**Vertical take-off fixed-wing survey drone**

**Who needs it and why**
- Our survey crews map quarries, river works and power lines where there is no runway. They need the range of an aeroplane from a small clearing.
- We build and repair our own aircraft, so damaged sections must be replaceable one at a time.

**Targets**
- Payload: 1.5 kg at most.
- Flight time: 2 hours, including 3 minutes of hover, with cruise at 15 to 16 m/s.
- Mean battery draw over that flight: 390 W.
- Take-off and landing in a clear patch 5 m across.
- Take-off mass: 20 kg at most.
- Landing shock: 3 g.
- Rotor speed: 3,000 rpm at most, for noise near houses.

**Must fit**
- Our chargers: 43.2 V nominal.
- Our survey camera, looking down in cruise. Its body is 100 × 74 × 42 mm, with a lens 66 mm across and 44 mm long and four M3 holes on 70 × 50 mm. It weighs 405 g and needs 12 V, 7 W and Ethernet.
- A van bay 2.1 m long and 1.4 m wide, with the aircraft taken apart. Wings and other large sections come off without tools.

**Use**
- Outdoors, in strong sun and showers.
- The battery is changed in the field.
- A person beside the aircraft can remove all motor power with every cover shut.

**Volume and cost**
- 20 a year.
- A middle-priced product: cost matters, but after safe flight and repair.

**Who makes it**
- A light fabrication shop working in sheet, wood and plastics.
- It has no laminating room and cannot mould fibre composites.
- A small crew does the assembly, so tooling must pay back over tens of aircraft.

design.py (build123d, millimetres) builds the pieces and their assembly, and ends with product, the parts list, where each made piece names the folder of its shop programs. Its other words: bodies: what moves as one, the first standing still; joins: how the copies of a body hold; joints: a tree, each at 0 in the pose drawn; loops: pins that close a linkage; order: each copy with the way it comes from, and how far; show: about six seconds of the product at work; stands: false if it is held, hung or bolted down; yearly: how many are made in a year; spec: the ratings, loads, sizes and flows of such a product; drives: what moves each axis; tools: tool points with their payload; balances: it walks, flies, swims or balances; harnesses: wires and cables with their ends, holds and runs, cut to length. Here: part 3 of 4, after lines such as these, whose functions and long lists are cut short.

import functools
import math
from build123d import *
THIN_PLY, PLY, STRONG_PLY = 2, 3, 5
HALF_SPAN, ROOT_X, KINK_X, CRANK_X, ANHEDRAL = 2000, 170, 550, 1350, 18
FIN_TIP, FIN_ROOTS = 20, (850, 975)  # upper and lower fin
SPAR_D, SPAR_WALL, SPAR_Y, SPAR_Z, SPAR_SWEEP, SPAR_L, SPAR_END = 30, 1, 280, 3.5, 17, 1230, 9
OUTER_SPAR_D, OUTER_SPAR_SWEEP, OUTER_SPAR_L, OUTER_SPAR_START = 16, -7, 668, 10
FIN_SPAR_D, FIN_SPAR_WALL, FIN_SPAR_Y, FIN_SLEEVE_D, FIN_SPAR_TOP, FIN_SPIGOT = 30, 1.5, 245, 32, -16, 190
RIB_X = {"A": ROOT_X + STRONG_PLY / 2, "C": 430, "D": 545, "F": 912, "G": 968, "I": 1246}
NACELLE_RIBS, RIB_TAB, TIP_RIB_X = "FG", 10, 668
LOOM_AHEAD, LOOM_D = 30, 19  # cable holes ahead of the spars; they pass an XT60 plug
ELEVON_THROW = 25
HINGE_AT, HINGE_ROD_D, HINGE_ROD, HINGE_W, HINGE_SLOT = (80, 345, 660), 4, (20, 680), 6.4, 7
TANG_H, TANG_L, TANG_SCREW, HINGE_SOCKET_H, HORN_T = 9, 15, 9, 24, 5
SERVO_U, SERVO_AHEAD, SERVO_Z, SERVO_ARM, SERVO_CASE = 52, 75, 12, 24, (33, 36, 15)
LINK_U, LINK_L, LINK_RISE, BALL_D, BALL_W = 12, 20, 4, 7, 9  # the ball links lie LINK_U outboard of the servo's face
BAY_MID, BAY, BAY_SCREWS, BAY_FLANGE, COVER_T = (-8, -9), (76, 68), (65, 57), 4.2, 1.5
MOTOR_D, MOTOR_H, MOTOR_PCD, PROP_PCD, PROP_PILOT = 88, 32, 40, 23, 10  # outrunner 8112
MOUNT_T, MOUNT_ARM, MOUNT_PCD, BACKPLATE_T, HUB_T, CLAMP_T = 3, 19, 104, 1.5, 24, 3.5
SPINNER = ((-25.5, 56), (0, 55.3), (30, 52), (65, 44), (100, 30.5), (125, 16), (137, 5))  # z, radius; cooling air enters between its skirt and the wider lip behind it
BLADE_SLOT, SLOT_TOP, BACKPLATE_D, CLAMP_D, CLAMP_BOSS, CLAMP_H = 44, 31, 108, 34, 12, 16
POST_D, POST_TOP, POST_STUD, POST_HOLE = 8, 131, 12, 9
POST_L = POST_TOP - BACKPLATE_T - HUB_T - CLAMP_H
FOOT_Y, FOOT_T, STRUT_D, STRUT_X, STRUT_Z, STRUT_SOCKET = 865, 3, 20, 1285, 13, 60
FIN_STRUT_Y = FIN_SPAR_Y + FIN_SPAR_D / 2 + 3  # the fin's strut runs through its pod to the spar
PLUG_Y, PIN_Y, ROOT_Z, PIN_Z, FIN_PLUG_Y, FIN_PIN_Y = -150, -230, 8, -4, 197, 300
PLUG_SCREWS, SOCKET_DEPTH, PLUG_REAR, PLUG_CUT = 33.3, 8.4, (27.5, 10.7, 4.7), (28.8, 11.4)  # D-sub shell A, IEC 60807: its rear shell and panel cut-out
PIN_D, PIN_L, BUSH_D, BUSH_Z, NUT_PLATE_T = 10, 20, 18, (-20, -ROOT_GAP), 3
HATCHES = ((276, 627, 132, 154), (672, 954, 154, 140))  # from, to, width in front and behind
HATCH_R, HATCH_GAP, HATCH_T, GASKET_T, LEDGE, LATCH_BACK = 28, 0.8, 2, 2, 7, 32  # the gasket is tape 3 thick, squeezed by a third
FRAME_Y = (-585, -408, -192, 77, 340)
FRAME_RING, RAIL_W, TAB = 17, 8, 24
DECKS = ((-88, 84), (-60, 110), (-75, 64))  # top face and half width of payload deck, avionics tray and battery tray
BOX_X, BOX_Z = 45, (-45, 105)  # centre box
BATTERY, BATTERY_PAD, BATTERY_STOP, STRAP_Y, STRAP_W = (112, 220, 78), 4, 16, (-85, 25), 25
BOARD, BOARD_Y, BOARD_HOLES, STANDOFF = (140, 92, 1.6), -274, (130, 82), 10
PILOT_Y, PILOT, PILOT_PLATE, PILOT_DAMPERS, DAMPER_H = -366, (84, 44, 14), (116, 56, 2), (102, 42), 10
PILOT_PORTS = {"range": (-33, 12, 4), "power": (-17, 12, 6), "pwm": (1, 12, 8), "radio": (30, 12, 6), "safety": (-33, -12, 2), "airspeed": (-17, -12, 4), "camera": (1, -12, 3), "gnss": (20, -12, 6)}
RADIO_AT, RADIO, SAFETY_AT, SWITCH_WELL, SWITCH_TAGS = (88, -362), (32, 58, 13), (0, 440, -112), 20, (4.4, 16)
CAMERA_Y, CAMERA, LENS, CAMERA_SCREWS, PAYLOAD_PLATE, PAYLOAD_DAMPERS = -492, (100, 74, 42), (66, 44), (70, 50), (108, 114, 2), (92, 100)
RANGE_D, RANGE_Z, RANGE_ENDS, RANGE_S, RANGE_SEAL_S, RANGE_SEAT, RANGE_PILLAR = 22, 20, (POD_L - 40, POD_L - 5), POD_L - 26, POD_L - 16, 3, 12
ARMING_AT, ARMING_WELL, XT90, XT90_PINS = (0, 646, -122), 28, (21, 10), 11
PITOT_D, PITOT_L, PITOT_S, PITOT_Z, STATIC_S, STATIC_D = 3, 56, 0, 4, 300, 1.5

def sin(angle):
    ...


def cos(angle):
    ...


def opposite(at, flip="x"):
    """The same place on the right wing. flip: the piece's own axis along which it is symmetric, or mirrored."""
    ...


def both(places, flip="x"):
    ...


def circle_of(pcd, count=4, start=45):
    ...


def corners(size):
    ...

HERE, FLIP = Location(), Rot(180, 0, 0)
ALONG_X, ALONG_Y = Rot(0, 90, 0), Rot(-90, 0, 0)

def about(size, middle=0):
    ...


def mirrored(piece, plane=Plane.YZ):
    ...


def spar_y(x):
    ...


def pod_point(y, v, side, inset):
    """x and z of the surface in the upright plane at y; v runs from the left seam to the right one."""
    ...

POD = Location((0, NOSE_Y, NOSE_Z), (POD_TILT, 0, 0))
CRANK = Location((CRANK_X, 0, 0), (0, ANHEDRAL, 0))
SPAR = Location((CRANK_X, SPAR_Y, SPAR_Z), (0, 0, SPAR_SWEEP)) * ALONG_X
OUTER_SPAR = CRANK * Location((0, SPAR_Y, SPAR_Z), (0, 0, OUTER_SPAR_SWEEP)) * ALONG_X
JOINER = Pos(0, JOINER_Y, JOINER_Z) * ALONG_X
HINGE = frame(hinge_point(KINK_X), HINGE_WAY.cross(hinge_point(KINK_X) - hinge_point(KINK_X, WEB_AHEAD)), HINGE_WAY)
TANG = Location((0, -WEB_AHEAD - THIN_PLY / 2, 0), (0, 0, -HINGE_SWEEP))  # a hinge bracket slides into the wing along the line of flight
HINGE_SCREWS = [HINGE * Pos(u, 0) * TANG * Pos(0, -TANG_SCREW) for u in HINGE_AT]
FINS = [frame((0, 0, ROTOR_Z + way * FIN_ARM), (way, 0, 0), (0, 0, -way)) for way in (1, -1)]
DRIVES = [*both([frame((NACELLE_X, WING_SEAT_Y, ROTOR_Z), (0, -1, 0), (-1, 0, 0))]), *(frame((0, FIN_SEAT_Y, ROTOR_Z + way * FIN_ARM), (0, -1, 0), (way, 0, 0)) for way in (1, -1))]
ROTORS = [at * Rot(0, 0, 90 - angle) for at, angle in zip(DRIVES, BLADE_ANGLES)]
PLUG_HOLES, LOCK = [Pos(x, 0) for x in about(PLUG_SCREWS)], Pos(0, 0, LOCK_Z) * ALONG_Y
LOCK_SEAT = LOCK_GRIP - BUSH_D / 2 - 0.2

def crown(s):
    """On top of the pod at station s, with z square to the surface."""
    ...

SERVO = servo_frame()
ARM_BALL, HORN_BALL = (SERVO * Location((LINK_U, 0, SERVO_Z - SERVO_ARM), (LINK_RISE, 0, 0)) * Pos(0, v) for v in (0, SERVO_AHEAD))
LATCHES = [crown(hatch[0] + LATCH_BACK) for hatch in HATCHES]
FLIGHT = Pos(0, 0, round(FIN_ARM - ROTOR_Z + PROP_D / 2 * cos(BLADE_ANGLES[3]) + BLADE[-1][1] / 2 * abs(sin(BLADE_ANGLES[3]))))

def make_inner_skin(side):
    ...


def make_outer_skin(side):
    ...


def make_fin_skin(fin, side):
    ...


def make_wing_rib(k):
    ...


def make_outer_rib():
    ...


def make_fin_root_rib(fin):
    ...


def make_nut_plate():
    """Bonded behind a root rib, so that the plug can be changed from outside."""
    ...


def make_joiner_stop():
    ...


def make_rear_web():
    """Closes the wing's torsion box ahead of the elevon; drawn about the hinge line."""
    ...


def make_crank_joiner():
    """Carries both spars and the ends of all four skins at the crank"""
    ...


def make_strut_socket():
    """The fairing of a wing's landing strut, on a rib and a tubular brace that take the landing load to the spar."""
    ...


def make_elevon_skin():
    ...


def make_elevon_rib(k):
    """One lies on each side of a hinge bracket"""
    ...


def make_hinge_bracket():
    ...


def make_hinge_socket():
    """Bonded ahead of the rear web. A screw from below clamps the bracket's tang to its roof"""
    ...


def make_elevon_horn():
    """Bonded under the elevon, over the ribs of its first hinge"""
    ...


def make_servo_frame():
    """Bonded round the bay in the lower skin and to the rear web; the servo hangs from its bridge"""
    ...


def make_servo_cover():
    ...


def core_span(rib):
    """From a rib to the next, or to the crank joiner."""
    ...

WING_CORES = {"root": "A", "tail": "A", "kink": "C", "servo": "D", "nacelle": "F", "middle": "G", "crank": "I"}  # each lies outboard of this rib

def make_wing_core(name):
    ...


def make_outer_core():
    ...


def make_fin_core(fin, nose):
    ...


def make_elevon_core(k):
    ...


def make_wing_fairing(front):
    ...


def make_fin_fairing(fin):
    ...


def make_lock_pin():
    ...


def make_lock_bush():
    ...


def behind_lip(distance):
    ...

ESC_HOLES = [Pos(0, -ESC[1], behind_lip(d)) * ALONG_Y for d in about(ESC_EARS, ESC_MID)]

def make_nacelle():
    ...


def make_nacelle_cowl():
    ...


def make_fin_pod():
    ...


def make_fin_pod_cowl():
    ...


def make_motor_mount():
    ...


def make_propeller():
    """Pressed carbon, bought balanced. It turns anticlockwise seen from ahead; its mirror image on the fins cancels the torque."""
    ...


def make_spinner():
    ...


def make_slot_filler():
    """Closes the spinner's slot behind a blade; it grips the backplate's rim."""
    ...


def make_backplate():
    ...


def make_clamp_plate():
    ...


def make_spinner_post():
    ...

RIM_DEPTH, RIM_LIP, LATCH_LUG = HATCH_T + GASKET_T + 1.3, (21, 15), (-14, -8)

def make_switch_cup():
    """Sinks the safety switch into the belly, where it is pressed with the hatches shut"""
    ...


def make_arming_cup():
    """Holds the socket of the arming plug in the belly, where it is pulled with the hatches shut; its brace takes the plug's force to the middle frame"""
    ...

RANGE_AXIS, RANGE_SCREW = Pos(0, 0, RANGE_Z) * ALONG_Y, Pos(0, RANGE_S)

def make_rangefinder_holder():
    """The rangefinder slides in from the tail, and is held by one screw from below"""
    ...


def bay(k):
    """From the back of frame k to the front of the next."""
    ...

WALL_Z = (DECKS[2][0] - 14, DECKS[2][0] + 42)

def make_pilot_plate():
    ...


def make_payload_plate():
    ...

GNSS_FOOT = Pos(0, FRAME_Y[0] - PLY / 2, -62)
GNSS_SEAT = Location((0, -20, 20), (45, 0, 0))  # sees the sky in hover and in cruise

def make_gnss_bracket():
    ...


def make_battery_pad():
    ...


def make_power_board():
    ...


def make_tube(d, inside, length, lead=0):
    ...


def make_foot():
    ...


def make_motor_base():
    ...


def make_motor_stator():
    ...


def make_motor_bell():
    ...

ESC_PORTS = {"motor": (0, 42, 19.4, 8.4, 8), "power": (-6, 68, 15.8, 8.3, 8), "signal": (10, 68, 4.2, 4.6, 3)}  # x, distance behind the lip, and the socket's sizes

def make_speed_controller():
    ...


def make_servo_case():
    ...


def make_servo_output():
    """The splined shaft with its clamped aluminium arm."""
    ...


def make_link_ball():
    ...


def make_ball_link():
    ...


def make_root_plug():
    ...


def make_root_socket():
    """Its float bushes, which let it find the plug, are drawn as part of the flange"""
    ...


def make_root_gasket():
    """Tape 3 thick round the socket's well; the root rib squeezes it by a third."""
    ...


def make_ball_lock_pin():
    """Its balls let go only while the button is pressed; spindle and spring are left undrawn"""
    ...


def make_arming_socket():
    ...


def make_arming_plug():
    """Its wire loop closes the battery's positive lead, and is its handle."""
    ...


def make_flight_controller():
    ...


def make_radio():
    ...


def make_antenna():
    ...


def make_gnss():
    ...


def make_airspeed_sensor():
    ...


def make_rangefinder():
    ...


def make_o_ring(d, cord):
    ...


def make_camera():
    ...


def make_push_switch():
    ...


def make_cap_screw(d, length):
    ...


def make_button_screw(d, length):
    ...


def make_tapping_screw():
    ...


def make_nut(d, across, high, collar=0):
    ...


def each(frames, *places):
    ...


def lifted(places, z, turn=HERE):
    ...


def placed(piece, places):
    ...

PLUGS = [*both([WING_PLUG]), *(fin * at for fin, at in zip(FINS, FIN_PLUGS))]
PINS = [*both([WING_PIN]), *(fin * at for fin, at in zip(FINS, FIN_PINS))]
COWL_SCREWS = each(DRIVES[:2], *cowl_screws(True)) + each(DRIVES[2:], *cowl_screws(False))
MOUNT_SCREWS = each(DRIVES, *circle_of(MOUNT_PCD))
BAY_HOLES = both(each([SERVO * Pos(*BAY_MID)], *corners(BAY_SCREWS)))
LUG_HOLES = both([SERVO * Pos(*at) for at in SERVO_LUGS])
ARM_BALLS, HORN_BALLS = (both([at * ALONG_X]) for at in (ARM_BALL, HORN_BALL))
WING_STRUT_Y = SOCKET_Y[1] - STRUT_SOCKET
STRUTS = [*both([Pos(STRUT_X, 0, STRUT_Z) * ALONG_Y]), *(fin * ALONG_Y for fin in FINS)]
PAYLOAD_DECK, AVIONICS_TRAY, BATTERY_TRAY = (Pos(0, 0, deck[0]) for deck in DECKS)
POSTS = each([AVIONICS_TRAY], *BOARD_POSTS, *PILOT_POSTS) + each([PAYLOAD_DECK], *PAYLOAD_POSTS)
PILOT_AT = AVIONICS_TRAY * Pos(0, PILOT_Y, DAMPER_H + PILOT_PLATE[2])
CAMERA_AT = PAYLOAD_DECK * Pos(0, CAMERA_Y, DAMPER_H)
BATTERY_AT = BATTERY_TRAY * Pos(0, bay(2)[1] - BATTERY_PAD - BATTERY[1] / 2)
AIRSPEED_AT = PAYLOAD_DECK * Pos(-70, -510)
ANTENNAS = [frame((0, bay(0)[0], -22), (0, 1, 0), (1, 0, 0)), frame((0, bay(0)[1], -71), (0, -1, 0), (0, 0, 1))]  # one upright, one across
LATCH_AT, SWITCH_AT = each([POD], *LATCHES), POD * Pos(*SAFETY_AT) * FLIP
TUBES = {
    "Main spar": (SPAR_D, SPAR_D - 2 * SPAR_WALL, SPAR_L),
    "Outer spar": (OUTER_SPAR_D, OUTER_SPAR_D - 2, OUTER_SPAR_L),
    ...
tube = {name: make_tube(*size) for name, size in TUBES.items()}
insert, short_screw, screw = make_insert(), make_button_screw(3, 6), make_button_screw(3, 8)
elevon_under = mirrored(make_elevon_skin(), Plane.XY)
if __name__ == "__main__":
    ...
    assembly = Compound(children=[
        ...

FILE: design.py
        *placed(make_battery_pad(), both([Pos(BOX_X + PLY / 2, bay(2)[1] - BATTERY_PAD, DECKS[2][0] + BATTERY[2] / 2) * ALONG_Y])),  # Battery pad
        FLIGHT * AVIONICS_TRAY * Pos(0, BOARD_Y, STANDOFF) * make_power_board(),  # Power board-1
        *placed(make_nut(3, 5.5, STANDOFF), POSTS[:4]),  # Standoff
        *placed(make_tube(10, 3, DAMPER_H), POSTS[4:]),  # Damper
        *placed(short_screw, lifted(POSTS, -PLY, FLIP)),  # Tray screw
        *placed(short_screw, lifted(POSTS[:4], STANDOFF + BOARD[2]) + lifted(POSTS[4:], DAMPER_H + PILOT_PLATE[2])),  # Plate screw
        FLIGHT * PILOT_AT * Pos(0, 0, -PILOT_PLATE[2]) * make_pilot_plate(),  # Controller plate-1
        FLIGHT * PILOT_AT * make_flight_controller(),  # Flight controller-1
        FLIGHT * AVIONICS_TRAY * Pos(*RADIO_AT) * make_radio(),  # Radio-1
        *placed(make_antenna(), ANTENNAS),  # Antenna
        FLIGHT * POD * make_switch_cup(),  # Switch cup-1
        FLIGHT * SWITCH_AT * make_push_switch(),  # Safety switch-1
        FLIGHT * SWITCH_AT * make_nut(7, 10, 2),  # Switch nut-1
        FLIGHT * POD * make_arming_cup(),  # Arming cup-1
        FLIGHT * POD * Pos(*ARMING_AT) * make_arming_socket(),  # Arming socket-1
        FLIGHT * POD * Pos(*ARMING_AT) * make_arming_plug(),  # Arming plug-1
        FLIGHT * GNSS_FOOT * make_gnss_bracket(),  # Receiver bracket-1
        FLIGHT * GNSS_FOOT * GNSS_SEAT * make_gnss(),  # Satellite receiver-1
        FLIGHT * AIRSPEED_AT * make_airspeed_sensor(),  # Airspeed sensor-1
        FLIGHT * POD * Pos(0, PITOT_S, PITOT_Z) * ALONG_Y * make_tube(PITOT_D, PITOT_D - 1, PITOT_L),  # Pitot tube-1
        FLIGHT * POD * make_rangefinder(),  # Rangefinder-1
        FLIGHT * POD * make_rangefinder_holder(),  # Rangefinder holder-1
        FLIGHT * POD * RANGE_AXIS * Pos(0, 0, RANGE_SEAL_S) * make_o_ring(RANGE_D, 2),  # Rangefinder seal-1
        FLIGHT * POD * RANGE_SCREW * Pos(0, 0, RANGE_SEAT) * FLIP * make_button_screw(3, 10),  # Rangefinder screw-1
        FLIGHT * CAMERA_AT * make_payload_plate(),  # Payload plate-1
        FLIGHT * CAMERA_AT * make_camera(),  # Camera-1
        *placed(short_screw, lifted(each([CAMERA_AT], *corners(CAMERA_SCREWS)), PAYLOAD_PLATE[2])),  # Camera screw
        FLIGHT * make_wing_fairing(True),  # Left front fairing-1
        FLIGHT * make_wing_fairing(False),  # Left rear fairing-1
        FLIGHT * mirrored(make_wing_fairing(True)),  # Right front fairing-1
        FLIGHT * mirrored(make_wing_fairing(False)),  # Right rear fairing-1
        FLIGHT * FINS[0] * make_fin_fairing(0),  # Upper fin fairing-1
        FLIGHT * FINS[1] * make_fin_fairing(1),  # Lower fin fairing-1
        *placed(make_lock_bush(), PINS),  # Lock bush
        *placed(make_ball_lock_pin(), lifted(each(PINS, LOCK), LOCK_SEAT)),  # Ball lock pin
        *placed(make_lock_pin(), PINS),  # Lock pin
        *placed(make_tube(18, 6.4, 1.6), lifted(PINS, STRONG_PLY)),  # Pin washer
        *placed(make_nut(6, 10, 5.2, 7), lifted(PINS, STRONG_PLY + 1.6)),  # Pin nut
        *placed(make_root_socket(), PLUGS),  # Root socket
        *placed(make_tapping_screw(), lifted(each(PLUGS, *PLUG_HOLES), 1 - SOCKET_DEPTH)),  # Socket screw
        *placed(make_root_gasket(), PLUGS),  # Root gasket
        *placed(make_root_plug(), PLUGS),  # Root plug
        *placed(make_button_screw(3, 10), lifted(each(PLUGS, *PLUG_HOLES), -1, FLIP)),  # Plug screw
        *placed(make_nut_plate(), lifted(PLUGS, STRONG_PLY)),  # Nut plate
        FLIGHT * make_inner_skin(1),  # Left upper wing skin-1
        FLIGHT * make_inner_skin(-1),  # Left lower wing skin-1
        FLIGHT * mirrored(make_inner_skin(1)),  # Right upper wing skin-1
        FLIGHT * mirrored(make_inner_skin(-1)),  # Right lower wing skin-1
        FLIGHT * CRANK * make_outer_skin(1),  # Left upper outer wing skin-1
        FLIGHT * CRANK * make_outer_skin(-1),  # Left lower outer wing skin-1
        FLIGHT * opposite(CRANK) * mirrored(make_outer_skin(1)),  # Right upper outer wing skin-1
        FLIGHT * opposite(CRANK) * mirrored(make_outer_skin(-1)),  # Right lower outer wing skin-1
        *placed(tube["Main spar"], both([SPAR * Pos(0, 0, -SPAR_END) * FLIP])),  # Main spar
        *placed(tube["Outer spar"], both([OUTER_SPAR * Pos(0, 0, OUTER_SPAR_START)])),  # Outer spar
        *placed(tube["Wing sleeve"], both(lifted([JOINER], ROOT_X))),  # Wing sleeve
        *placed(make_joiner_stop(), both(lifted([JOINER], RIB_X["C"] + STRONG_PLY / 2))),  # Joiner stop
        *placed(make_wing_rib("A"), both([Pos(RIB_X["A"], 0)])),  # Wing rib A
        *placed(make_wing_rib("C"), both([Pos(RIB_X["C"], 0)])),  # Wing rib C
        *placed(make_wing_rib("D"), both([Pos(RIB_X["D"], 0)])),  # Wing rib D
        *placed(make_wing_rib("F"), both([Pos(RIB_X["F"], 0)])),  # Wing rib F
        *placed(make_wing_rib("G"), both([Pos(RIB_X["G"], 0)])),  # Wing rib G
        *placed(make_wing_rib("I"), both([Pos(RIB_X["I"], 0)])),  # Wing rib I
        *placed(make_outer_rib(), both([CRANK * Pos(TIP_RIB_X, 0)])),  # Outer rib D
        FLIGHT * make_wing_core("root"),  # Left root core-1
        FLIGHT * mirrored(make_wing_core("root")),  # Right root core-1
        FLIGHT * make_wing_core("tail"),  # Left tail core-1
        FLIGHT * mirrored(make_wing_core("tail")),  # Right tail core-1
        FLIGHT * make_wing_core("kink"),  # Left kink core-1
        FLIGHT * mirrored(make_wing_core("kink")),  # Right kink core-1
        FLIGHT * make_wing_core("servo"),  # Left servo core-1
        FLIGHT * mirrored(make_wing_core("servo")),  # Right servo core-1
        FLIGHT * make_wing_core("nacelle"),  # Left nacelle core-1
        FLIGHT * mirrored(make_wing_core("nacelle")),  # Right nacelle core-1
        FLIGHT * make_wing_core("middle"),  # Left middle core-1
        FLIGHT * mirrored(make_wing_core("middle")),  # Right middle core-1
        FLIGHT * make_wing_core("crank"),  # Left crank core-1
        FLIGHT * mirrored(make_wing_core("crank")),  # Right crank core-1
        FLIGHT * CRANK * make_outer_core(),  # Left outer core-1
        FLIGHT * opposite(CRANK) * mirrored(make_outer_core()),  # Right outer core-1
        *placed(make_rear_web(), both([HINGE], "z")),  # Rear web
        FLIGHT * make_crank_joiner(),  # Left crank joiner-1
        FLIGHT * mirrored(make_crank_joiner()),  # Right crank joiner-1
        FLIGHT * make_strut_socket(),  # Left strut socket-1
        FLIGHT * mirrored(make_strut_socket()),  # Right strut socket-1
        FLIGHT * HINGE * make_elevon_skin(),  # Left upper elevon skin-1
        FLIGHT * HINGE * elevon_under,  # Left lower elevon skin-1
        FLIGHT * opposite(HINGE, "z") * elevon_under,  # Right upper elevon skin-1
        FLIGHT * opposite(HINGE, "z") * make_elevon_skin(),  # Right lower elevon skin-1
        *placed(make_elevon_rib(0), both([HINGE * Pos(u, 0) for u in about(HINGE_SLOT + THIN_PLY, HINGE_AT[0])])),  # Elevon rib A
        *placed(make_elevon_rib(1), both([HINGE * Pos(u, 0) for u in about(HINGE_SLOT + THIN_PLY, HINGE_AT[1])])),  # Elevon rib B
        *placed(make_elevon_rib(2), both([HINGE * Pos(u, 0) for u in about(HINGE_SLOT + THIN_PLY, HINGE_AT[2])])),  # Elevon rib C
        *placed(make_elevon_core(0), both([HINGE], "z")),  # Inner elevon core
        *placed(make_elevon_core(1), both([HINGE], "z")),  # Outer elevon core
        *placed(make_hinge_bracket(), both([HINGE * Pos(u, 0) for u in HINGE_AT], "z")),  # Hinge bracket
        *placed(make_hinge_socket(), [HINGE * Pos(u, 0) for u in HINGE_AT]),  # Left hinge socket
        *placed(mirrored(make_hinge_socket()), [opposite(HINGE * Pos(u, 0)) for u in HINGE_AT]),  # Right hinge socket
        *placed(insert, lifted(both(HINGE_SCREWS), HINGE_SOCKET_H / 2)),  # Hinge insert
        *placed(make_button_screw(3, 16), lifted(both(HINGE_SCREWS), -TANG_H / 2, FLIP)),  # Hinge screw
        *placed(tube["Hinge rod"], both([HINGE * Pos(HINGE_ROD[0], 0) * ALONG_X])),  # Hinge rod
        FLIGHT * HINGE * make_elevon_horn(),  # Left elevon horn-1
        FLIGHT * opposite(HINGE) * mirrored(make_elevon_horn()),  # Right elevon horn-1
        FLIGHT * SERVO * make_servo_frame(),  # Left servo frame-1
        FLIGHT * opposite(SERVO) * mirrored(make_servo_frame()),  # Right servo frame-1
        *placed(make_servo_cover(), both([SERVO * Pos(0, 0, COVER_T / 2)], "z")),  # Servo cover
        *placed(insert, lifted(BAY_HOLES, COVER_T, FLIP)),  # Cover insert
        *placed(short_screw, lifted(BAY_HOLES, 0, FLIP)),  # Cover screw
        *placed(make_servo_case(), both([SERVO * Pos(0, 0, SERVO_Z)], "z")),  # Servo case
        *placed(make_servo_output(), both([SERVO * Pos(0, 0, SERVO_Z)], "y")),  # Servo output
        *placed(insert, lifted(LUG_HOLES, SERVO_Z + 1, FLIP)),  # Servo insert
        *placed(short_screw, lifted(LUG_HOLES, SERVO_Z - 1, FLIP)),  # Servo screw
        *placed(make_link_ball(), ARM_BALLS + HORN_BALLS),  # Link ball
        *placed(make_ball_link(), ARM_BALLS + lifted(HORN_BALLS, 0, FLIP)),  # Ball link
        *placed(make_tube(3, 0, SERVO_AHEAD - 20), both([ARM_BALL * Pos(0, 10) * ALONG_Y])),  # Pushrod
        *placed(make_nut(3, 5.5, 2.4), each(ARM_BALLS + lifted(HORN_BALLS, 0, FLIP), Pos(0, LINK_L) * ALONG_Y)),  # Pushrod nut

        *placed(make_cap_screw(3, 12), lifted(ARM_BALLS, BALL_W / 2)),  # Arm screw
        *placed(make_cap_screw(3, 20), lifted(HORN_BALLS, -BALL_W / 2, FLIP)),  # Horn screw
        *placed(make_nut(3, 5.5, 2.4, 4), lifted(HORN_BALLS, BALL_W / 2 + HORN_T)),  # Horn nut
        FLIGHT * FINS[0] * make_fin_skin(0, 1),  # Upper fin left skin-1
        FLIGHT * FINS[0] * make_fin_skin(0, -1),  # Upper fin right skin-1
        FLIGHT * FINS[1] * make_fin_skin(1, -1),  # Lower fin left skin-1
        FLIGHT * FINS[1] * make_fin_skin(1, 1),  # Lower fin right skin-1
        FLIGHT * FINS[0] * Pos(FIN_SPAR_TOP, FIN_SPAR_Y) * ALONG_X * tube["Upper fin spar"],  # Upper fin spar-1
        FLIGHT * FINS[1] * Pos(FIN_SPAR_TOP, FIN_SPAR_Y) * ALONG_X * tube["Lower fin spar"],  # Lower fin spar-1
        FLIGHT * FINS[0] * make_fin_core(0, True),  # Upper fin nose core-1
        FLIGHT * FINS[0] * make_fin_core(0, False),  # Upper fin tail core-1
        FLIGHT * FINS[1] * make_fin_core(1, True),  # Lower fin nose core-1
        FLIGHT * FINS[1] * make_fin_core(1, False),  # Lower fin tail core-1
        FLIGHT * FINS[0] * Pos(FIN_ROOTS[0] - STRONG_PLY / 2, 0) * make_fin_root_rib(0),  # Upper fin root rib-1
        FLIGHT * FINS[1] * Pos(FIN_ROOTS[1] - STRONG_PLY / 2, 0) * make_fin_root_rib(1),  # Lower fin root rib-1
        FLIGHT * DRIVES[0] * make_nacelle(),  # Left nacelle-1
        FLIGHT * DRIVES[1] * mirrored(make_nacelle()),  # Right nacelle-1
        *placed(make_nacelle_cowl(), DRIVES[:2]),  # Nacelle cowl
        *placed(make_fin_pod(), DRIVES[2:]),  # Fin pod
        *placed(make_fin_pod_cowl(), DRIVES[2:]),  # Fin pod cowl
        *placed(insert, lifted(COWL_SCREWS, -2.2)),  # Cowl insert
        *placed(short_screw, lifted(COWL_SCREWS, -0.9)),  # Cowl screw
        *placed(tube["Wing strut"], lifted(STRUTS[:2], WING_STRUT_Y)),  # Wing strut
        *placed(tube["Fin strut"], lifted(STRUTS[2:], FIN_STRUT_Y)),  # Fin strut
        *placed(make_foot(), lifted(STRUTS, FOOT_Y - FOOT_T)),  # Foot
        *placed(make_speed_controller(), DRIVES),  # Speed controller
        *placed(insert, each(DRIVES, *ESC_HOLES)),  # Controller insert
        *placed(short_screw, lifted(each(DRIVES, *ESC_HOLES), 2)),  # Controller screw
        *placed(make_motor_mount(), lifted(DRIVES, -MOTOR_H - MOUNT_T)),  # Motor mount
        *placed(insert, lifted(MOUNT_SCREWS, -MOTOR_H - MOUNT_T)),  # Mount insert
        *placed(screw, lifted(MOUNT_SCREWS, -MOTOR_H)),  # Mount screw
        *placed(make_cap_screw(4, 8), lifted(each(DRIVES, *circle_of(MOTOR_PCD)), -MOTOR_H - MOUNT_T, FLIP)),  # Motor screw
        *placed(make_motor_base(), DRIVES),  # Motor base
        *placed(make_motor_stator(), DRIVES),  # Motor stator
        *placed(make_tube(28, 15, 7), each(DRIVES, Pos(0, 0, 1 - MOTOR_H), Pos(0, 0, -15))),  # Motor bearing
        *placed(make_motor_bell(), ROTORS),  # Motor bell
        *placed(make_backplate(), ROTORS),  # Spinner backplate
        *placed(make_slot_filler(), each(ROTORS, *circle_of(0, 2, 0))),  # Slot filler
        *placed(make_propeller(), lifted(ROTORS[:2], BACKPLATE_T)),  # Propeller CCW
        *placed(mirrored(make_propeller()), lifted(ROTORS[2:], BACKPLATE_T)),  # Propeller CW
        *placed(make_clamp_plate(), lifted(ROTORS, BACKPLATE_T + HUB_T)),  # Clamp plate
        *placed(make_cap_screw(3, 35), lifted(each(ROTORS, *circle_of(PROP_PCD)), BACKPLATE_T + HUB_T + CLAMP_T)),  # Hub screw
        *placed(make_spinner_post(), lifted(ROTORS, POST_TOP - POST_L)),  # Spinner post
        *placed(make_spinner(), ROTORS),  # Spinner
        *placed(make_button_screw(4, 12), lifted(ROTORS, SPINNER[-1][0])),  # Spinner screw
    ])


# ================================================================ product
SIDES, FIN_NAMES, HATCH_NAMES = ("Left", "Right"), ("Upper", "Lower"), ("Front", "Rear")
ROTOR_NAMES = [f"{name.lower()} rotor" for name in SIDES + FIN_NAMES]
FRAME_NAMES = [f"{name} frame" for name in ("Nose", "Payload", "Middle", "Main", "Tail")]
WING_RIBS, ELEVON_RIBS = [f"Wing rib {k}" for k in RIB_X], [f"Elevon rib {k}" for k in "ABC"]
INNER_CORES, ELEVON_CORES = [f"{name} core" for name in WING_CORES], ["Inner elevon core", "Outer elevon core"]
FIN_CORES = [[f"{fin} fin {part} core" for part in ("nose", "tail")] for fin in FIN_NAMES]
WHITE, CHARCOAL, LIME = "white paint", "#3a3a3c paint", "#cdd62b paint"
UP, DOWN, AFT, AHEAD = [0, 0, 1], [0, 0, -1], [0, 1, 0], [0, -1, 0]


def point(at, *xyz):
    return [round(v, 3) for v in (FLIGHT * at * Pos(*xyz)).position]


def way(at, x=0, y=0, z=0):
    return [round(v, 6) for v in ((at * Pos(x, y, z)).position - at.position).normalized()]


def copies(name, k, count=1):
    """The k-th set of count copies of a piece."""
    return [f"{name}-{k * count + i + 1}" for i in range(count)]


def copy(name, k=0):
    return f"{name}-{k + 1}"


def handed(*names):
    return [f"{side} {name}" for name in names for side in SIDES]


def made(material, finish, *names):
    return {name: {"folder": name.lower().replace(" ", "_"), "material": material, "finish": finish} for name in names}


def bought(name, finish, grams, material="plastic", threads=()):
    return {"bought": name, "finish": finish, "material": material, "grams": grams, **({"threads": list(threads)} if threads else {})}


def thread(d, z0, z1, *places, male=False, pitch=None):
    ends = lambda at, z: [round(v, 3) for v in (at * Pos(0, 0, z)).position]
    return [{"male": male, "d": d, "pitch": pitch or {3: 0.5, 4: 0.7, 6: 1}[d], "from": ends(at, z0), "to": ends(at, z1)} for at in places or [HERE]]


MOTOR = "brushless outrunner motor 8112, 90 KV, 50 V, 1400 W, sensorless"
SERVO_UNIT = "digital wing servo 15 mm, steel gears 300:1, potentiometer, 7.4 V, 2 N m, with arm"
LATCH = "quarter-turn fastener, sprung stud with coin slot, M12 grommet"
CONNECTOR = "D-sub 7W2 connector pair with float-mounted socket, two 40 A and five 5 A solder contacts"
ARMING = "XT90-S anti-spark arming plug with AWG10 loop and its socket, 500 V, 45 A, 90 A peak"
pieces = {
    **made("ASA", WHITE, "Upper pod shell", *handed("upper wing skin", "upper outer wing skin", "upper elevon skin"), *(f"{fin} fin {side} skin" for fin in FIN_NAMES for side in ("left", "right"))),
    **made("ASA", CHARCOAL, "Lower pod shell", "Servo cover", *handed("lower wing skin", "lower outer wing skin", "lower elevon skin")),
    **made("PA12", WHITE, "Front hatch", "Rear hatch", "Upper fin fairing", "Fin pod cowl", *handed("crank joiner")),
    **made("PA12", CHARCOAL, *handed("front fairing", "rear fairing", "nacelle", "strut socket"), "Lower fin fairing", "Fin pod", "Spinner", "Slot filler"),
    **made("PA12", LIME, "Nacelle cowl"),
    **made("PA12", "grey plastic", "Front hatch rim", "Rear hatch rim", "Window bezel", "Receiver bracket", "Switch cup", "Arming cup", "Rangefinder holder", "Hinge bracket",
           *handed("hinge socket", "elevon horn", "servo frame")),
    **made("plywood", "varnished plywood", *FRAME_NAMES, "Payload deck", "Avionics tray", "Battery tray", "Battery wall", "Battery stop", "Centre box side", "Centre box plate", "Nose rail", "Side rail", "Tail rail",
           *WING_RIBS, "Outer rib D", *ELEVON_RIBS, "Upper fin root rib", "Lower fin root rib", "Rear web", "Joiner stop"),
    **made("foam", "white foam", *handed(*INNER_CORES, "outer core"), *ELEVON_CORES, *FIN_CORES[0], *FIN_CORES[1]),
    **made("aluminium 6061-T6", "black anodised", "Motor mount", "Spinner backplate", "Clamp plate", "Spinner post", "Lock bush", "Nut plate", "Payload plate", "Controller plate"),
    **made("stainless steel 303", "stainless steel", "Lock pin"),
    **made("stainless steel 304", "stainless steel", "Pitot tube"),
    **made("acrylic", "clear", "Camera window"),
    **made("foam", "black foam", "Battery pad"),
    **made("FR4", "green plastic", "Power board"),
    **{name: bought(f"carbon fibre {'tube' if inside else 'rod'} {' x '.join(f'{v:g}' for v in (d, inside, length) if v)}" + ", roll-wrapped with 45 degree plies, ground to h9, ends chamfered" * len(lead),
                    "black plastic", round(1.55e-3 * math.pi / 4 * (d * d - inside * inside) * length), "carbon fibre")
       for name, (d, inside, length, *lead) in TUBES.items()},
    **{f"Propeller {hand}": bought(f"carbon fibre propeller 36 x 22 inch, {hand}, balanced, 3500 rpm", "black plastic", 156, "carbon fibre") for hand in ("CCW", "CW")},
    "Ball lock pin": bought("ball lock pin dia. 5, grip 20, button handle, stainless", "stainless steel", 11, "stainless steel"),
    "Root gasket": bought("self-adhesive soft EPDM foam tape 5 x 3", "black foam", 0.4, "foam"),
    "Arming socket": bought(ARMING, "yellow plastic", 7),
    "Arming plug": bought(ARMING, "red plastic", 15),
    "Foot": bought("tube end cap over tube dia. 20", "black rubber", 4, "rubber EPDM"),
    "Motor base": bought(MOTOR, "black anodised", 35, "aluminium 7075", thread(4, -MOTOR_H, 5 - MOTOR_H, *circle_of(MOTOR_PCD))),
    "Motor stator": bought(MOTOR, "copper", 148, "copper on silicon steel"),
    "Motor bearing": bought(MOTOR, "steel", 15, "steel"),
    "Motor bell": bought(MOTOR, "grey anodised", 100, "aluminium and steel", thread(3, 0, -7, *circle_of(PROP_PCD))),
    "Speed controller": bought("brushless speed controller 60 V 40 A, active braking", "black anodised", 55, "aluminium"),
    "Servo case": bought(SERVO_UNIT, "red anodised", 39, "aluminium"),
    "Servo output": bought(SERVO_UNIT, "aluminium", 5, "aluminium", thread(3, LINK_U - BALL_W / 2, LINK_U - BALL_W / 2 - 4, Pos(0, 0, -SERVO_ARM) * ALONG_X)),
    "Ball link": bought("ball link M3", "black plastic", 0.7, "PA6", thread(3, LINK_L, 8, ALONG_Y)),
    "Link ball": bought("ball link M3", "stainless steel", 1.3, "stainless steel"),
    "Pushrod": bought("threaded pushrod M3 x 55, stainless", "stainless steel", 2.5, "stainless steel", thread(3, 0, SERVO_AHEAD - 20, male=True)),
    "Root plug": bought(CONNECTOR, "nickel", 9),
    "Root socket": bought(CONNECTOR, "black plastic", 9),
    "Latch housing": bought(LATCH, "aluminium", 3, "aluminium", thread(12, -3, -7.5, male=True, pitch=1)),
    "Latch stud": bought(LATCH, "blackened steel", 4, "stainless steel"),
    "Latch nut": bought("panel nut M12x1, aluminium", "aluminium", 1.2, "aluminium", thread(12, 0, 4, pitch=1)),
    "Latch receptacle": bought("bond-in receptacle for a quarter-turn stud, with cam and detent", "aluminium", 1.6, "aluminium"),
    **{f"{name} hatch gasket": bought("self-adhesive soft EPDM foam tape 5 x 3", "black foam", 3, "foam") for name in HATCH_NAMES},
    "Battery": bought("lithium-ion battery 12S4P 21700, 43.2 V 20 Ah, 864 Wh, 100 A, fused XT90 main port, charge port with protection circuit and thermistor, lifting loop", "#27508f plastic", 3600),
    "Battery strap": bought("hook-and-loop strap 25 x 500", "red fabric", 12, "fabric"),
    "Standoff": bought("board pillar M3, 10 long, tapped from both ends, brass", "brass", 1.8, "brass", thread(3, 0, 5) + thread(3, STANDOFF, 5)),
    "Damper": bought("rubber buffer mount 10 x 10 M3, two tapped holes", "black rubber", 2.5, "rubber", thread(3, 0, 5) + thread(3, DAMPER_H, 5)),
    "Flight controller": bought("flight controller, triple inertial sensors and barometer, 5 V 3 W", "black plastic", 60),
    "Radio": bought("command and video radio 2.4 GHz with serial and Ethernet ports, 5 V 4 W", "aluminium", 40, "aluminium"),
    "Antenna": bought("self-adhesive dipole antenna 2.4 GHz with U.FL lead", "black plastic", 3),
    "Satellite receiver": bought("GNSS receiver with antenna and compass, 5 V", "black plastic", 36),
    "Airspeed sensor": bought("differential pressure sensor, I2C, 5 V", "black plastic", 5),
    "Rangefinder": bought("laser rangefinder 50 m, IP67, 5 V", "black plastic", 22, "plastic", thread(3, RANGE_Z - RANGE_D / 2, RANGE_Z - 5, RANGE_SCREW)),
    "Rangefinder seal": bought("O-ring 22 x 2", "black rubber", 0.3, "rubber NBR"),
    "Camera": bought("survey camera with 24 mm lens and Ethernet video, 12 V 7 W", "black paint", 405, "aluminium", thread(3, 0, -6, *corners(CAMERA_SCREWS))),
    "Safety switch": bought("panel push button M7, normally open, 30 V 0.5 A", "red plastic", 2, "plastic", thread(7, 4, -1, male=True, pitch=0.75)),
    "Switch nut": bought("panel nut M7x0.75", "nickel", 0.7, "brass", thread(7, 0, 2, pitch=0.75)),
    "Pin washer": bought("large washer ISO 7093, 6.4 x 18 x 1.6", "stainless steel", 2.8, "stainless steel"),
    **{name: {"bought": size, "finish": "stainless steel", "material": "stainless steel 304"} for size, names in {
        "ISO7380 M3x6": ("Tray screw", "Plate screw", "Camera screw", "Cover screw", "Servo screw", "Cowl screw", "Controller screw"),
        "ISO7380 M3x8": ("Mount screw",), "ISO7380 M3x10": ("Rangefinder screw", "Plug screw"), "ISO7380 M3x16": ("Hinge screw",), "ISO7380 M4x12": ("Spinner screw",),
        "ISO4762 M3x12": ("Arm screw",), "ISO4762 M3x20": ("Horn screw",), "ISO4762 M3x35": ("Hub screw",), "ISO4762 M4x8": ("Motor screw",),
        "ISO4032 M3": ("Pushrod nut",), "ISO7040 M6": ("Pin nut",), "ISO10511 M3": ("Horn nut",),
        "TAPPING 2.9x13": ("Socket screw",)}.items() for name in names},
    **{f"{name} insert": {"bought": "INSERT M3x4"} for name in ("Cover", "Servo", "Hinge", "Cowl", "Controller", "Mount")},
}
pieces["Right lower elevon skin"]["folder"] = pieces["Left upper elevon skin"]["folder"]
pieces["Right upper elevon skin"]["folder"] = pieces["Left lower elevon skin"]["folder"]
pieces["Lock pin"]["threads"] = thread(6, 16, STRONG_PLY, male=True)
pieces["Nut plate"]["threads"] = thread(3, 0, NUT_PLATE_T, *PLUG_HOLES)
pieces["Clamp plate"]["threads"] = thread(6, CLAMP_H, 0)
pieces["Spinner post"]["threads"] = thread(6, -POST_STUD, -2, male=True) + thread(4, POST_L, POST_L - 9)

bodies, joins, joints, loops, drives, order = {"airframe": []}, [], [], [], [], []
# Wings, fins, hatches and battery come off in the field, but count as airframe here
# Each pair of skins meets on the solid nose and tail of its cores, and is bonded to them there
# Ribs, crank joiner and cores cure on the spars while they lie in the lower skins, in a cradle of the wing's underside that sets the twist; a fin likewise
# The skins are bonded at 45 C, so that they shrink taut on the carbon spars and stay smooth in the sun
# Every metal thread without a lock nut is set with medium thread locker, of a dry kind that spares ASA at the servo covers
# Root fairings and lock bushes cure with their wing or fin plugged on as the jig


def put(names, source=None, travel=40, **words):
    return {"put": [names] if isinstance(names, str) else names, **({"from": source, "travel": travel} if source else {}), **words}


def group(name, *steps):
    """A sub-assembly that is built aside."""
    order.append({"group": name, "steps": list(steps)})
    return "@" + name


def glue(name, *others, how="glue"):
    joins.extend([name, other, how] for other in others)


def root_end(k):
    """Plug and lock pin on the root rib of a wing or fin."""
    inward, outward = way(PLUGS[k], z=-1), way(PLUGS[k], z=1)
    return [put(copy("Nut plate", k), outward, 15), put(copy("Root plug", k), inward), put(copies("Plug screw", k, 2), inward),
            put(copy("Lock pin", k), inward), put(copy("Pin washer", k), outward, 15), put(copy("Pin nut", k), outward, 15)]


def motor_pod(k, shell):
    """A nacelle or fin pod with its inserts and speed controller."""
    cowl = way(DRIVES[k], y=1)
    glue(shell, *copies("Mount insert", k, 4), *copies("Cowl insert", k, 4), *copies("Controller insert", k, 2), how="press")
    return group(f"motor pod {k + 1}", put(shell), put(copies("Mount insert", k, 4), AHEAD), put(copies("Controller insert", k, 2), cowl, 80),
                 *(put(copy("Cowl insert", i), way(COWL_SCREWS[i], z=1)) for i in range(4 * k, 4 * k + 4)),
                 put(copy("Speed controller", k), cowl, 90), put(copies("Controller screw", k, 2), cowl, 90))


def wing(k):
    side, name = SIDES[k], SIDES[k].lower()
    spar, crank, outer, hinge, servo = (both([at])[k] for at in (SPAR, CRANK, OUTER_SPAR, HINGE, SERVO))
    own = lambda piece: copy(f"{side} {piece}")
    ribs, tip_rib = [copy(rib, k) for rib in WING_RIBS], copy("Outer rib D", k)
    cores, elevon_cores, tang = [own(core) for core in INNER_CORES], [copy(core, k) for core in ELEVON_CORES], both([HINGE * TANG])[k]
    elevon_ribs, brackets = [copies(rib, k, 2) for rib in ELEVON_RIBS], copies("Hinge bracket", k, 3)
    sockets = copies(f"{side} hinge socket", 0, 3)
    outboard, below, over, under = way(ARM_BALLS[k], z=1), way(servo, z=-1), way(hinge, z=1), way(hinge, z=-1)
    inboard, rod, web = [-v for v in outboard], copy("Hinge rod", k), copy("Rear web", k)

    bodies[f"{name} elevon"] = [own("upper elevon skin"), own("lower elevon skin"), *sum(elevon_ribs, []), *elevon_cores, rod, own("elevon horn"), copy("Link ball", k + 2), copy("Horn screw", k), copy("Horn nut", k)]
    bodies[f"{name} servo arm"] = [copy("Servo output", k), copy("Link ball", k), copy("Arm screw", k)]
    bodies[f"{name} pushrod"] = [copy("Pushrod", k), *(copy(piece, i) for piece in ("Ball link", "Pushrod nut") for i in (k, k + 2))]
    axis = way(hinge, x=1)
    joints.extend([{"name": f"{name} elevon", "type": "hinge", "on": "airframe", "moves": f"{name} elevon", "at": point(both([HINGE * Pos(HINGE_AT[1], 0)])[k]), "axis": axis, "range": [-ELEVON_THROW, ELEVON_THROW]},
                   {"name": f"{name} servo", "type": "hinge", "on": "airframe", "moves": f"{name} servo arm", "at": point(servo, 0, 0, SERVO_Z), "axis": axis},
                   {"name": f"{name} pushrod", "type": "hinge", "on": f"{name} servo arm", "moves": f"{name} pushrod", "at": point(ARM_BALLS[k]), "axis": axis}])
    loops.append({"between": [f"{name} pushrod", f"{name} elevon"], "at": point(HORN_BALLS[k]), "axis": axis})
    drives.append({"joint": f"{name} elevon", "by": [copy("Servo case", k), copy("Servo output", k)], "rated": 1, "peak": 2.3, "speed": 340})

    for skin in ("upper", "lower"):
        glue(own(f"{skin} wing skin"), *ribs, *cores, web, own("crank joiner"), own("nacelle"), own("strut socket"))
        glue(own(f"{skin} outer wing skin"), tip_rib, own("outer core"), own("crank joiner"))
        glue(own(f"{skin} elevon skin"), *sum(elevon_ribs, []), *elevon_cores)
    glue(copy("Main spar", k), *ribs, cores[0], *cores[2:-1], own("strut socket"), own("crank joiner"))
    glue(copy("Outer spar", k), tip_rib, own("outer core"), own("crank joiner"))
    glue(copy("Wing sleeve", k), *ribs[:2])
    glue(copy("Joiner stop", k), ribs[1])
    for piece in (own("nacelle"), web):
        glue(piece, *(copy(f"Wing rib {rib}", k) for rib in NACELLE_RIBS))
    glue(web, *sockets, own("servo frame"))
    for socket, insert in zip(sockets, copies("Hinge insert", k, 3)):
        glue(socket, insert, how="press")
    glue(ribs[0], copy("Nut plate", k), copy("Lock pin", k))
    glue(rod, *sum(elevon_ribs, []))
    glue(own("elevon horn"), own("lower elevon skin"))
    glue(own("servo frame"), own("lower wing skin"))
    glue(own("servo frame"), *copies("Cover insert", k, 4), *copies("Servo insert", k, 2), how="press")
    glue(copy("Wing strut", k), own("strut socket"))

    elevon = group(f"{name} elevon", put(rod), *(put(piece, outboard, 700) for (first, second), bracket in zip(elevon_ribs, brackets) for piece in (first, bracket, second)),
                   put(elevon_cores, (over, under)[k]), put(own("lower elevon skin"), under), put(own("upper elevon skin"), over), put(own("elevon horn"), under))
    rear_web = group(f"{name} rear web", put(web), put(sockets, AHEAD), put(copies("Hinge insert", k, 3), over))
    lower_skin = group(f"{name} lower skin", put(own("servo frame")), put(copies("Cover insert", k, 4) + copies("Servo insert", k, 2), below), put(own("lower wing skin"), DOWN, 60))
    pushrod = group(f"{name} pushrod", put(copy("Pushrod", k)),
                    *(put([copy(piece, i) for piece in together], way(both([ARM_BALL])[k], y=end)) for i, end in ((k, -1), (k + 2, 1)) for together in (["Pushrod nut"], ["Ball link", "Link ball"])))
    nacelle = motor_pod(k, own("nacelle"))
    return group(f"{name} wing", put(copy("Main spar", k)), *(put(rib, way(spar, z=-1), 1300) for rib in ribs[::-1]),
                 put(copy("Wing sleeve", k), way(PLUGS[k], z=-1), 300), put(copy("Joiner stop", k), UP, 70), *root_end(k),
                 put(own("strut socket"), way(spar, z=1), 120), put(own("crank joiner"), way(spar, z=1), 90), put(copy("Outer spar", k), way(outer, z=1), 90),
                 put(tip_rib, way(outer, z=1)), put(rear_web, AFT, 250), put(cores, UP, 90), put(own("outer core"), way(crank, z=1), 60), put(lower_skin, DOWN, 90),
                 put([copy("Servo case", k), copy("Servo output", k)], below), put(copies("Servo screw", k, 2), below),
                 put(own("upper wing skin"), UP, 90), put(own("lower outer wing skin"), way(crank, z=-1), 90),
                 put(own("upper outer wing skin"), way(crank, z=1), 90), put(nacelle, AHEAD, 350), put(elevon, way(tang, y=1), 250), put(copies("Hinge screw", k, 3), under),
                 put(copy("Servo cover", k), below), put(copies("Cover screw", k, 4), below), put(pushrod, below),
                 put(copy("Arm screw", k), outboard), put(copy("Horn screw", k), inboard), put(copy("Horn nut", k), outboard), put(copy("Wing strut", k), AFT, 80))


def fin(k):
    name = FIN_NAMES[k]
    spar, root, pod = copy(f"{name} fin spar"), copy(f"{name} fin root rib"), copy("Fin pod", k)
    nose, tail = map(copy, FIN_CORES[k])
    outward = way(FINS[k], x=-1)
    for piece in (spar, copy(f"{name} fin left skin"), copy(f"{name} fin right skin")):
        glue(piece, root, nose, tail, pod)
    glue(copy("Fin strut", k), pod)
    glue(root, copy("Nut plate", k + 2), copy("Lock pin", k + 2))
    return group(f"{name.lower()} fin", put(spar), put(root, way(FINS[k], x=1), 220), *root_end(k + 2), put([nose, tail], way(FINS[k], z=1), 50),
                 put(copy(f"{name} fin right skin"), [-1, 0, 0]), put(copy(f"{name} fin left skin"), [1, 0, 0]), put(motor_pod(k + 2, pod), outward, 90), put(copy("Fin strut", k), AFT, 230))


def hatch(k):
    name, out, inside = HATCH_NAMES[k], way(LATCH_AT[k], z=1), way(LATCH_AT[k], z=-1)
    latch = f"{name.lower()} latch"
    bodies[latch] = [copy("Latch stud", k)]
    joints.append({"name": latch, "type": "hinge", "on": "airframe", "moves": latch, "at": point(LATCH_AT[k]), "axis": out, "range": [0, 90], "holds_by": [copy("Latch housing", k), copy("Latch stud", k)]})
    glue(copy(f"{name} hatch rim"), copy("Upper pod shell"), copy(f"{name} hatch gasket"), copy("Latch receptacle", k))
    glue(copy(f"{name} hatch"), copy(f"{name} hatch gasket"), how="rests")  # tongue and latch hold it down
    whole = group(f"{name.lower()} hatch", put(copy(f"{name} hatch")), put(copy("Latch housing", k), out), put(copy("Latch nut", k), inside))
    tongue = POD * crown(HATCHES[k][1] - LEDGE)
    return [put(whole, path=[*([5.5 * v for v in way(tongue, y=-1, z=rise)] for rise in (0, 0.4)), [0, 0, 100]], turn={"at": point(tongue, 0, 0, -RIM_DEPTH), "axis": [-1, 0, 0], "angle": 6}),
            put(copy("Latch stud", k), out, turn={"at": point(LATCH_AT[k]), "axis": out, "angle": 90})]


def pod():
    frames, decks = [copy(name) for name in FRAME_NAMES], [copy(name) for name in ("Payload deck", "Avionics tray", "Battery tray")]
    walls, sides, plates = (copies(name, 0, 2) for name in ("Battery wall", "Centre box side", "Centre box plate"))
    rails, shells = ["Nose rail-1", "Side rail-1", "Side rail-2", "Tail rail-1"], ["Upper pod shell-1", "Lower pod shell-1"]
    for k, deck in enumerate(decks):
        glue(deck, *frames[k:k + 2])
    for k in (0, 1):
        glue(walls[k], decks[2], *frames[2:4], "Battery stop-1")
        glue(sides[k], *plates, *frames[3:], "Centre sleeve-1")
        glue(plates[k], *frames[3:], "Fin sleeve-1")
        glue(shells[k], *frames, *rails, *map(copy, handed("front fairing", "rear fairing")), copy(f"{FIN_NAMES[k]} fin fairing"))
        glue(copy(f"{FIN_NAMES[k]} fin fairing"), "Fin sleeve-1", copy("Lock bush", k + 2), copy("Root gasket", k + 2))
        glue(copy(f"{SIDES[k]} front fairing"), copy(f"{SIDES[k]} rear fairing"), copy("Lock bush", k), copy("Root gasket", k))
        glue(copy(f"{SIDES[k]} rear fairing"), "Centre sleeve-1")
        glue(copy("Battery pad", k), frames[3])
        glue(copy("Battery strap", k), "Battery-1", how="tie")  # closed by hook and loop
    glue(decks[2], "Battery stop-1", *copies("Battery strap", 0, 2))
    glue("Window bezel-1", shells[1], "Camera window-1")
    glue("Switch cup-1", shells[1])
    glue("Arming cup-1", shells[1], frames[2], "Arming socket-1")
    for k, stud in enumerate(copies("Tray screw", 0, 12)):  # bonded in as studs, so that dampers and pillars are changed from above
        glue(stud, decks[k < 8])
    glue("Pitot tube-1", rails[0])  # a fillet of the same glue seals its notch in the nose
    glue("Rangefinder holder-1", rails[3], *shells)
    glue("Receiver bracket-1", frames[0], "Satellite receiver-1")
    for unit, seat in (("Flight controller-1", "Controller plate-1"), ("Radio-1", decks[1]), ("Airspeed sensor-1", decks[0]), ("Antenna-1", frames[0]), ("Antenna-2", frames[1])):
        glue(unit, seat)
    up, down, aft = way(POD, z=1), way(POD, z=-1), way(POD, y=1)
    top = group("upper shell", put(shells[0]), put(["Front hatch rim-1", "Rear hatch rim-1"], down, 200), put(["Front hatch gasket-1", "Rear hatch gasket-1"], up),
                *(put(copy("Latch receptacle", k), way(at, z=-1)) for k, at in enumerate(LATCH_AT)))
    belly = group("lower shell", put(shells[1]), put("Window bezel-1", up, 140), put("Camera window-1", up, 140),
                  put("Switch cup-1", up, 140), put("Safety switch-1", up, 140), put("Switch nut-1", down), put("Arming cup-1", up, 140), put("Arming socket-1", up, 140))
    camera = group("camera", put("Camera-1"), put("Payload plate-1", UP), put(copies("Camera screw", 0, 4), UP))
    steps = [put(frames[3]), put(sides, AFT), put(plates, AFT, 280), put(frames[4], AFT), put(copies("Battery pad", 0, 2), AHEAD), put(decks[2], AHEAD), put(walls, AHEAD, 280), put("Battery stop-1", UP),
             *(put(piece, AHEAD) for piece in (frames[2], decks[1], frames[1], "Antenna-2", decks[0], frames[0], rails[0], "Receiver bracket-1")),
             put("Antenna-1", AFT), put(rails[1], [1, 0, 0]), put(rails[2], [-1, 0, 0]), put(rails[3], aft, 260), put("Centre sleeve-1", [1, 0, 0], 320), put("Fin sleeve-1", UP, 380),
             put(copies("Tray screw", 0, 12), DOWN), put(copies("Standoff", 0, 4) + copies("Damper", 0, 8), UP), put("Power board-1", UP), put("Controller plate-1", UP), put(camera, UP, 160),
             put(copies("Plate screw", 0, 12), UP), put(["Flight controller-1", "Radio-1", "Airspeed sensor-1"], UP),
             put("Rangefinder holder-1", up, 70), put("Rangefinder seal-1", aft), put("Rangefinder-1", aft, 50),
             put("Pitot tube-1", up), put("Rangefinder screw-1", down, 70), put("Satellite receiver-1", way(GNSS_SEAT, z=1)),
             put(belly, DOWN, 250), put(top, UP, 300)]
    for k in range(4):
        out = way(PLUGS[k], z=1)
        steps += [put(copy(name), out, 120) for name in ([f"{SIDES[k]} rear fairing", f"{SIDES[k]} front fairing"] if k < 2 else [f"{FIN_NAMES[k - 2]} fin fairing"])]
        steps += [put(copy("Lock bush", k), out), put(copy("Root socket", k), out), put(copies("Socket screw", k, 2), out), put(copy("Root gasket", k), out)]
    return steps


def rotor(k):
    """The motor with its cowl, and then what turns with it."""
    name, propeller = ROTOR_NAMES[k], copy(("Propeller CCW", "Propeller CW")[k // 2], k % 2)
    fillers = copies("Slot filler", k, 2)
    bodies[name] = [propeller, *fillers, *copies("Hub screw", k, 4), *(copy(piece, k) for piece in ("Motor bell", "Spinner backplate", "Clamp plate", "Spinner post", "Spinner", "Spinner screw"))]
    joints.append({"name": name, "type": "hinge", "on": "airframe", "moves": name, "at": point(DRIVES[k]), "axis": AHEAD if k < 2 else AFT})
    drives.append({"joint": name, "by": [copy("Motor stator", k), copy("Motor bell", k)], "rated": 2.6, "peak": 4.1, "speed": 18000})  # 25 A and the controller's 40 A
    glue(copy("Spinner backplate", k), *fillers)  # they key the spinner, so that its post and screw carry no torque
    glue(copy("Foot", k), copy(("Wing strut", "Fin strut")[k // 2], k % 2), how="press")  # stretched on
    motor = group(f"motor {k + 1}", put([copy("Motor base", k), copy("Motor stator", k), *copies("Motor bearing", k, 2), copy("Motor bell", k)]), put(copy("Motor mount", k), AFT), put(copies("Motor screw", k, 4), AFT))
    backplate = group(f"backplate {k + 1}", put(copy("Spinner backplate", k)), *(put(filler, way(ROTORS[k], x=end)) for filler, end in zip(fillers, (1, -1))))
    return [put(copy("Foot", k), AFT), put(motor, AHEAD), put(copies("Mount screw", k, 4), AHEAD, 50), put(copy(("Nacelle cowl", "Fin pod cowl")[k // 2], k % 2), way(DRIVES[k], y=1), 80),
            *(put(copy("Cowl screw", i), way(COWL_SCREWS[i], z=1), 12) for i in range(4 * k, 4 * k + 4)),
            put(backplate, AHEAD), put(propeller, AHEAD), put(copy("Clamp plate", k), AHEAD), put(copies("Hub screw", k, 4), AHEAD, 60),
            put(copy("Spinner post", k), AHEAD), put(copy("Spinner", k), AHEAD, 170), put(copy("Spinner screw", k), AHEAD)]


steps = pod() + [put("Wing joiner-1", [1, 0, 0], 640)]
for k, limb in enumerate((wing(0), wing(1), fin(0), fin(1))):
    steps += [put(limb, way(PLUGS[k], z=1), 300), put(copy("Ball lock pin", k), way(PINS[k], y=1), 50)]
    glue(copy("Ball lock pin", k), copy("Lock bush", k), how="snap")
steps += [step for k in range(4) for step in rotor(k)]
steps += [put("Battery-1", path=[[0, 0, 55], [0, 120 * cos(40), 120 * sin(40)], [0, 0, 200]], turn={"at": point(BATTERY_AT, 0, -BATTERY[1] / 2, BATTERY_STOP), "axis": [1, 0, 0], "angle": 40}),  # nose first through the rear hatch
          put(copies("Battery strap", 0, 2), in_place="wound"), *hatch(0), *hatch(1), put("Arming plug-1", way(POD, z=-1))]  # the straps are threaded through the tray beforehand
order += steps

# ================================================================ wiring
# Rails
#   VPWR   battery through the arming plug and the shunts, 36 to 50.4 V: 36 A in hover, 9 A in cruise, 80 A for seconds, where the flight controller limits it
#          nothing switches the pack's main port, so it always takes back what braking rotors return
#   VM1-4  VPWR through a 30 A fuse each: the speed controllers
#   VAUX   VPWR through a 3 A fuse: the three converters
#   +5V    power board, 3 A: flight controller, and through it radio, satellite receiver, airspeed sensor and rangefinder
#   +7V4   power board, 4 A: both elevon servos
#   +12V   power board, 1 A: camera
# Loads
#   each motor        the speed controller in its pod, by its phase leads; sensorless, braked electrically
#   speed controllers J2 to J5 (power) and J6 to J9 (signal), by a root lead, the root connector and the wing or fin loom
#   elevon servos     J6 and J7, by the same leads and looms
#   flight controller J10 (5 V, battery monitor) and J11 (six outputs); each sensor, the radio and the camera's trigger have a cable to it
#   camera            J12 (12 V); its pictures go to the radio by Ethernet
#   stop              the safety switch makes the flight controller hold all four motors off; pulling the arming plug from the belly takes all power away
LIMBS = ("Left wing", "Right wing", "Upper fin", "Lower fin")
ROOT_PINS = {"A1": (-8, 0), "A2": (8, 0), "1": (-1.4, 1.4), "2": (1.4, 1.4), "3": (-2.8, -1.4), "4": (0, -1.4), "5": (2.8, -1.4)}
HOVER_AMPS, OPEN_POD = 9, "Satellite receiver-1"
ACROSS = [1, 0, 0]


def spot(*xyz):
    return point(HERE, *xyz)


def end(on, by, at, xyz, out=(0, 0, 1), row=(1, 0, 0), **words):
    return {"on": on, "by": by, "at": point(at, *xyz), "out": way(at, *out), "row": way(at, *row), **words}


def header(number, **words):
    return {"board": "Power board-1", "ref": f"J{number}", **words}


def tie(on, at, along=AFT):
    return {"tie": on, "at": at, "along": along}


def stuck(on, at, by="glue", along=AFT):
    return {"by": by, "on": on, "at": at, "along": along}


def held_along(hold, places, slack, holes=()):
    """A hold at each place, and the run from the first to the last, through the ribs' holes."""
    holds, run = {f"t{k}": hold(at) for k, at in enumerate(places)}, ["t0"]
    for k in range(1, len(places)):
        span = math.dist(*places[k - 1:k + 1])
        run += [round((1 + slack) * span), *(hole for hole in holes if all(math.dist(hole, at) < span for at in places[k - 1:k + 1])), f"t{k}"]
    return holds, run


def root_contacts(piece, k, z, **words):
    return end(copy(piece, k), "solder", PLUGS[k], (0, 0, z), (0, 0, z), pins={pin: point(PLUGS[k], x, y, z) for pin, (x, y) in ROOT_PINS.items()}, **words)


def controller_port(k, port, by, **words):
    x, distance = ESC_PORTS[port][:2]
    return end(copy("Speed controller", k), by, DRIVES[k], (x, 0, behind_lip(distance)), (0, 1, 0), **words)


def pilot_port(port):
    x, y, pins = PILOT_PORTS[port]
    return end("Flight controller-1", f"JST GH {pins}", PILOT_AT, (x, y, PILOT[2]), keyed="labelled")


def limb_nets(k):
    """Net, pin on the board, contact of the root connector, pin at the load, wire, amps."""
    motor = [(f"VM{k + 1}", "power.2", "A1", "power.2", "AWG14 silicone red", HOVER_AMPS), ("GND", "power.1", "A2", "power.1", "AWG14 silicone black", HOVER_AMPS),
             (f"ESC{k + 1}", "signal.1", "1", "signal.1", "AWG26 silicone white", 0.01), ("GND", "signal.2", "2", "signal.2", "AWG26 silicone black", 0.01)]
    servo = [(f"SERVO{k + 1}", "signal.3", "3", "servo.1", "AWG24 silicone orange", 0.01), ("+7V4", "signal.4", "4", "servo.2", "AWG24 silicone red", 1), ("GND", "signal.5", "5", "servo.3", "AWG24 silicone brown", 1)]
    return motor + servo * (k < 2)


def root_lead(k):
    """From the power board to the socket at a wing's or fin's root.

    It is laid in the open pod. A cord draws its tail through shell and fairing, and its slack lets the socket be soldered outside.
    """
    side = (1, -1)[k % 2]
    if k < 2:
        ring = pod_point(FRAME_Y[2], 0.05, 1, FRAME_RING + 4)
        holds = {"a": stuck("Middle frame-1", spot(side * ring.X, FRAME_Y[2], ring.Y))}
        runs = [["power", 120, spot(side * 75, -242, 8), "a"], ["signal", 110, spot(side * 75, -228, -8), "a"],
                ["a", 135, spot(side * 92, -165, 0), spot(side * 85, -140, 20), spot(side * 108, PLUG_Y + 5, 18), spot(side * 128, PLUG_Y, ROOT_Z), "root"]]
    else:
        z, plate = WALL_Z[1] - 6, BOX_Z[3 - k]
        holds, run = held_along(lambda at: tie(copy("Battery wall", k - 2), at), [spot(side * 70, y, z) for y in (-166, -60, 48)], 0.07)
        holds["a"] = stuck(copy("Centre box side", k - 2), spot(side * BOX_X, 182, BOX_Z[0] + 26), along=ACROSS)
        runs = [["power", 150, spot(side * 72, -258, -6), spot(side * 84, -230, -30), "t0"], ["signal", 145, spot(side * 72, -270, -26), spot(side * 80, -235, -38), "t0"],
                {"via": [*run, 160, spot(side * 72, 95, z), spot(side * 70, 165, -22), "a", (330, 235)[k - 2], spot(-side * 5, 160, (20, 15)[k - 2]), spot(-side * 20, (160, 190)[k - 2], (60, 0)[k - 2]),
                         spot(0, FIN_PLUG_Y, plate), "root"], "cover": "braid"}]
    return {"name": f"{LIMBS[k]} root lead", "after": OPEN_POD, "holds": holds, "runs": runs,
            "ends": {"power": header(2 + k, keyed="by length; all four are fused alike"), "signal": header(6 + k, keyed="by length"),
                     "root": root_contacts("Root socket", k, -SOCKET_DEPTH - 8, after=copy("Root socket", k))},
            "wires": [[net, pin, f"root.{contact}", wire, amps] for net, pin, contact, _, wire, amps in limb_nets(k)]}

def loom(k):
    """From the root plug, which a loop lets out for soldering, along the duct in the cores to the speed controller and the servo."""
    plugged = {"after": f"@motor pod {k + 1}"}
    ends = {"root": root_contacts("Root plug", k, 8), "power": controller_port(k, "power", "XT60", **plugged), "signal": controller_port(k, "signal", "JST GH 2", **plugged)}
    if k < 2:
        side, servo, along = (1, -1)[k], both([SERVO], "y")[k], way(both([SPAR])[k], z=1)
        core = lambda x: copy(f"{SIDES[k]} {next(name for name, rib in WING_CORES.items() if x < core_span(rib)[1])} core")
        holds, run = held_along(lambda at: stuck(core(abs(at[0])), at, along=along), [spot(side * x, spar_y(x) - 23, SPAR_Z) for x in (275, 385, 510, 610, 730, 860)], 0.03,
                                [spot(side * x, spar_y(x) - LOOM_AHEAD + 2, SPAR_Z) for x in RIB_X.values()])
        holds["a"] = tie(copy("Wing rib G", k), spot(side * (RIB_X["G"] - 5.5), -35, 0))
        holds["b"] = stuck(copy("Wing rib G", k), spot(side * (RIB_X["G"] - 5.5), 55, 0))  # where the motor's leads turn forward
        ends["servo"] = end(copy("Servo case", k), "JST PH 3", servo, (-SERVO_CASE[0], side * BAY_MID[1], SERVO_Z), (-1, 0, 0), (0, 1, 0), after=copy("Servo case", k))
        runs = [{"via": ["root", 160, spot(side * 205, -158, 0), spot(side * 212, -140, -16), spot(side * 200, -118, -8), spot(side * 225, -98, 0), *run, 143,
                         spot(side * RIB_X["F"], spar_y(RIB_X["F"]) - LOOM_AHEAD, SPAR_Z), spot(side * 950, 90, 2), "b", 92, "a"], "cover": "braid"},
                {"via": ["t3", 190, spot(side * 570, 15, -12), spot(side * 560, 40, -19), spot(side * 580, 70, -18), spot(side * 556, 95, -16), spot(side * 562, 114, -16), "servo"], "cover": "twisted"}]
        after, tails = copy(f"{SIDES[k]} outer core"), (135, 120)
    else:
        fin, after, last = FINS[k - 2], copy(FIN_CORES[k - 2][0]), FIN_ROOTS[k - 2] - 95
        holds, run = held_along(lambda at: stuck(after, at, along=UP), [point(fin, last + (75 - last) * i / 6, FIN_SPAR_Y - 22, 0) for i in range(7)], 0.02)
        holds["a"] = {"at": point(fin, 5, FIN_SPAR_Y - LOOM_AHEAD + 3, 0), "along": UP}
        runs, tails = [{"via": ["root", 118, point(fin, last + 58, 216, -5), point(fin, last + 38, 182, 0), *run, 73, "a"], "cover": "braid"}], (95, 85)
    runs += [["a", tail, point(DRIVES[k], ESC_PORTS[port][0], high, behind_lip(88)), port] for port, high, tail in zip(("power", "signal"), (34, 20), tails)]
    return {"name": f"{LIMBS[k]} loom", "after": after, "ends": ends, "holds": holds, "runs": runs,
            "wires": [[net, f"root.{contact}", pin, wire, amps] for net, _, contact, pin, wire, amps in limb_nets(k)]}
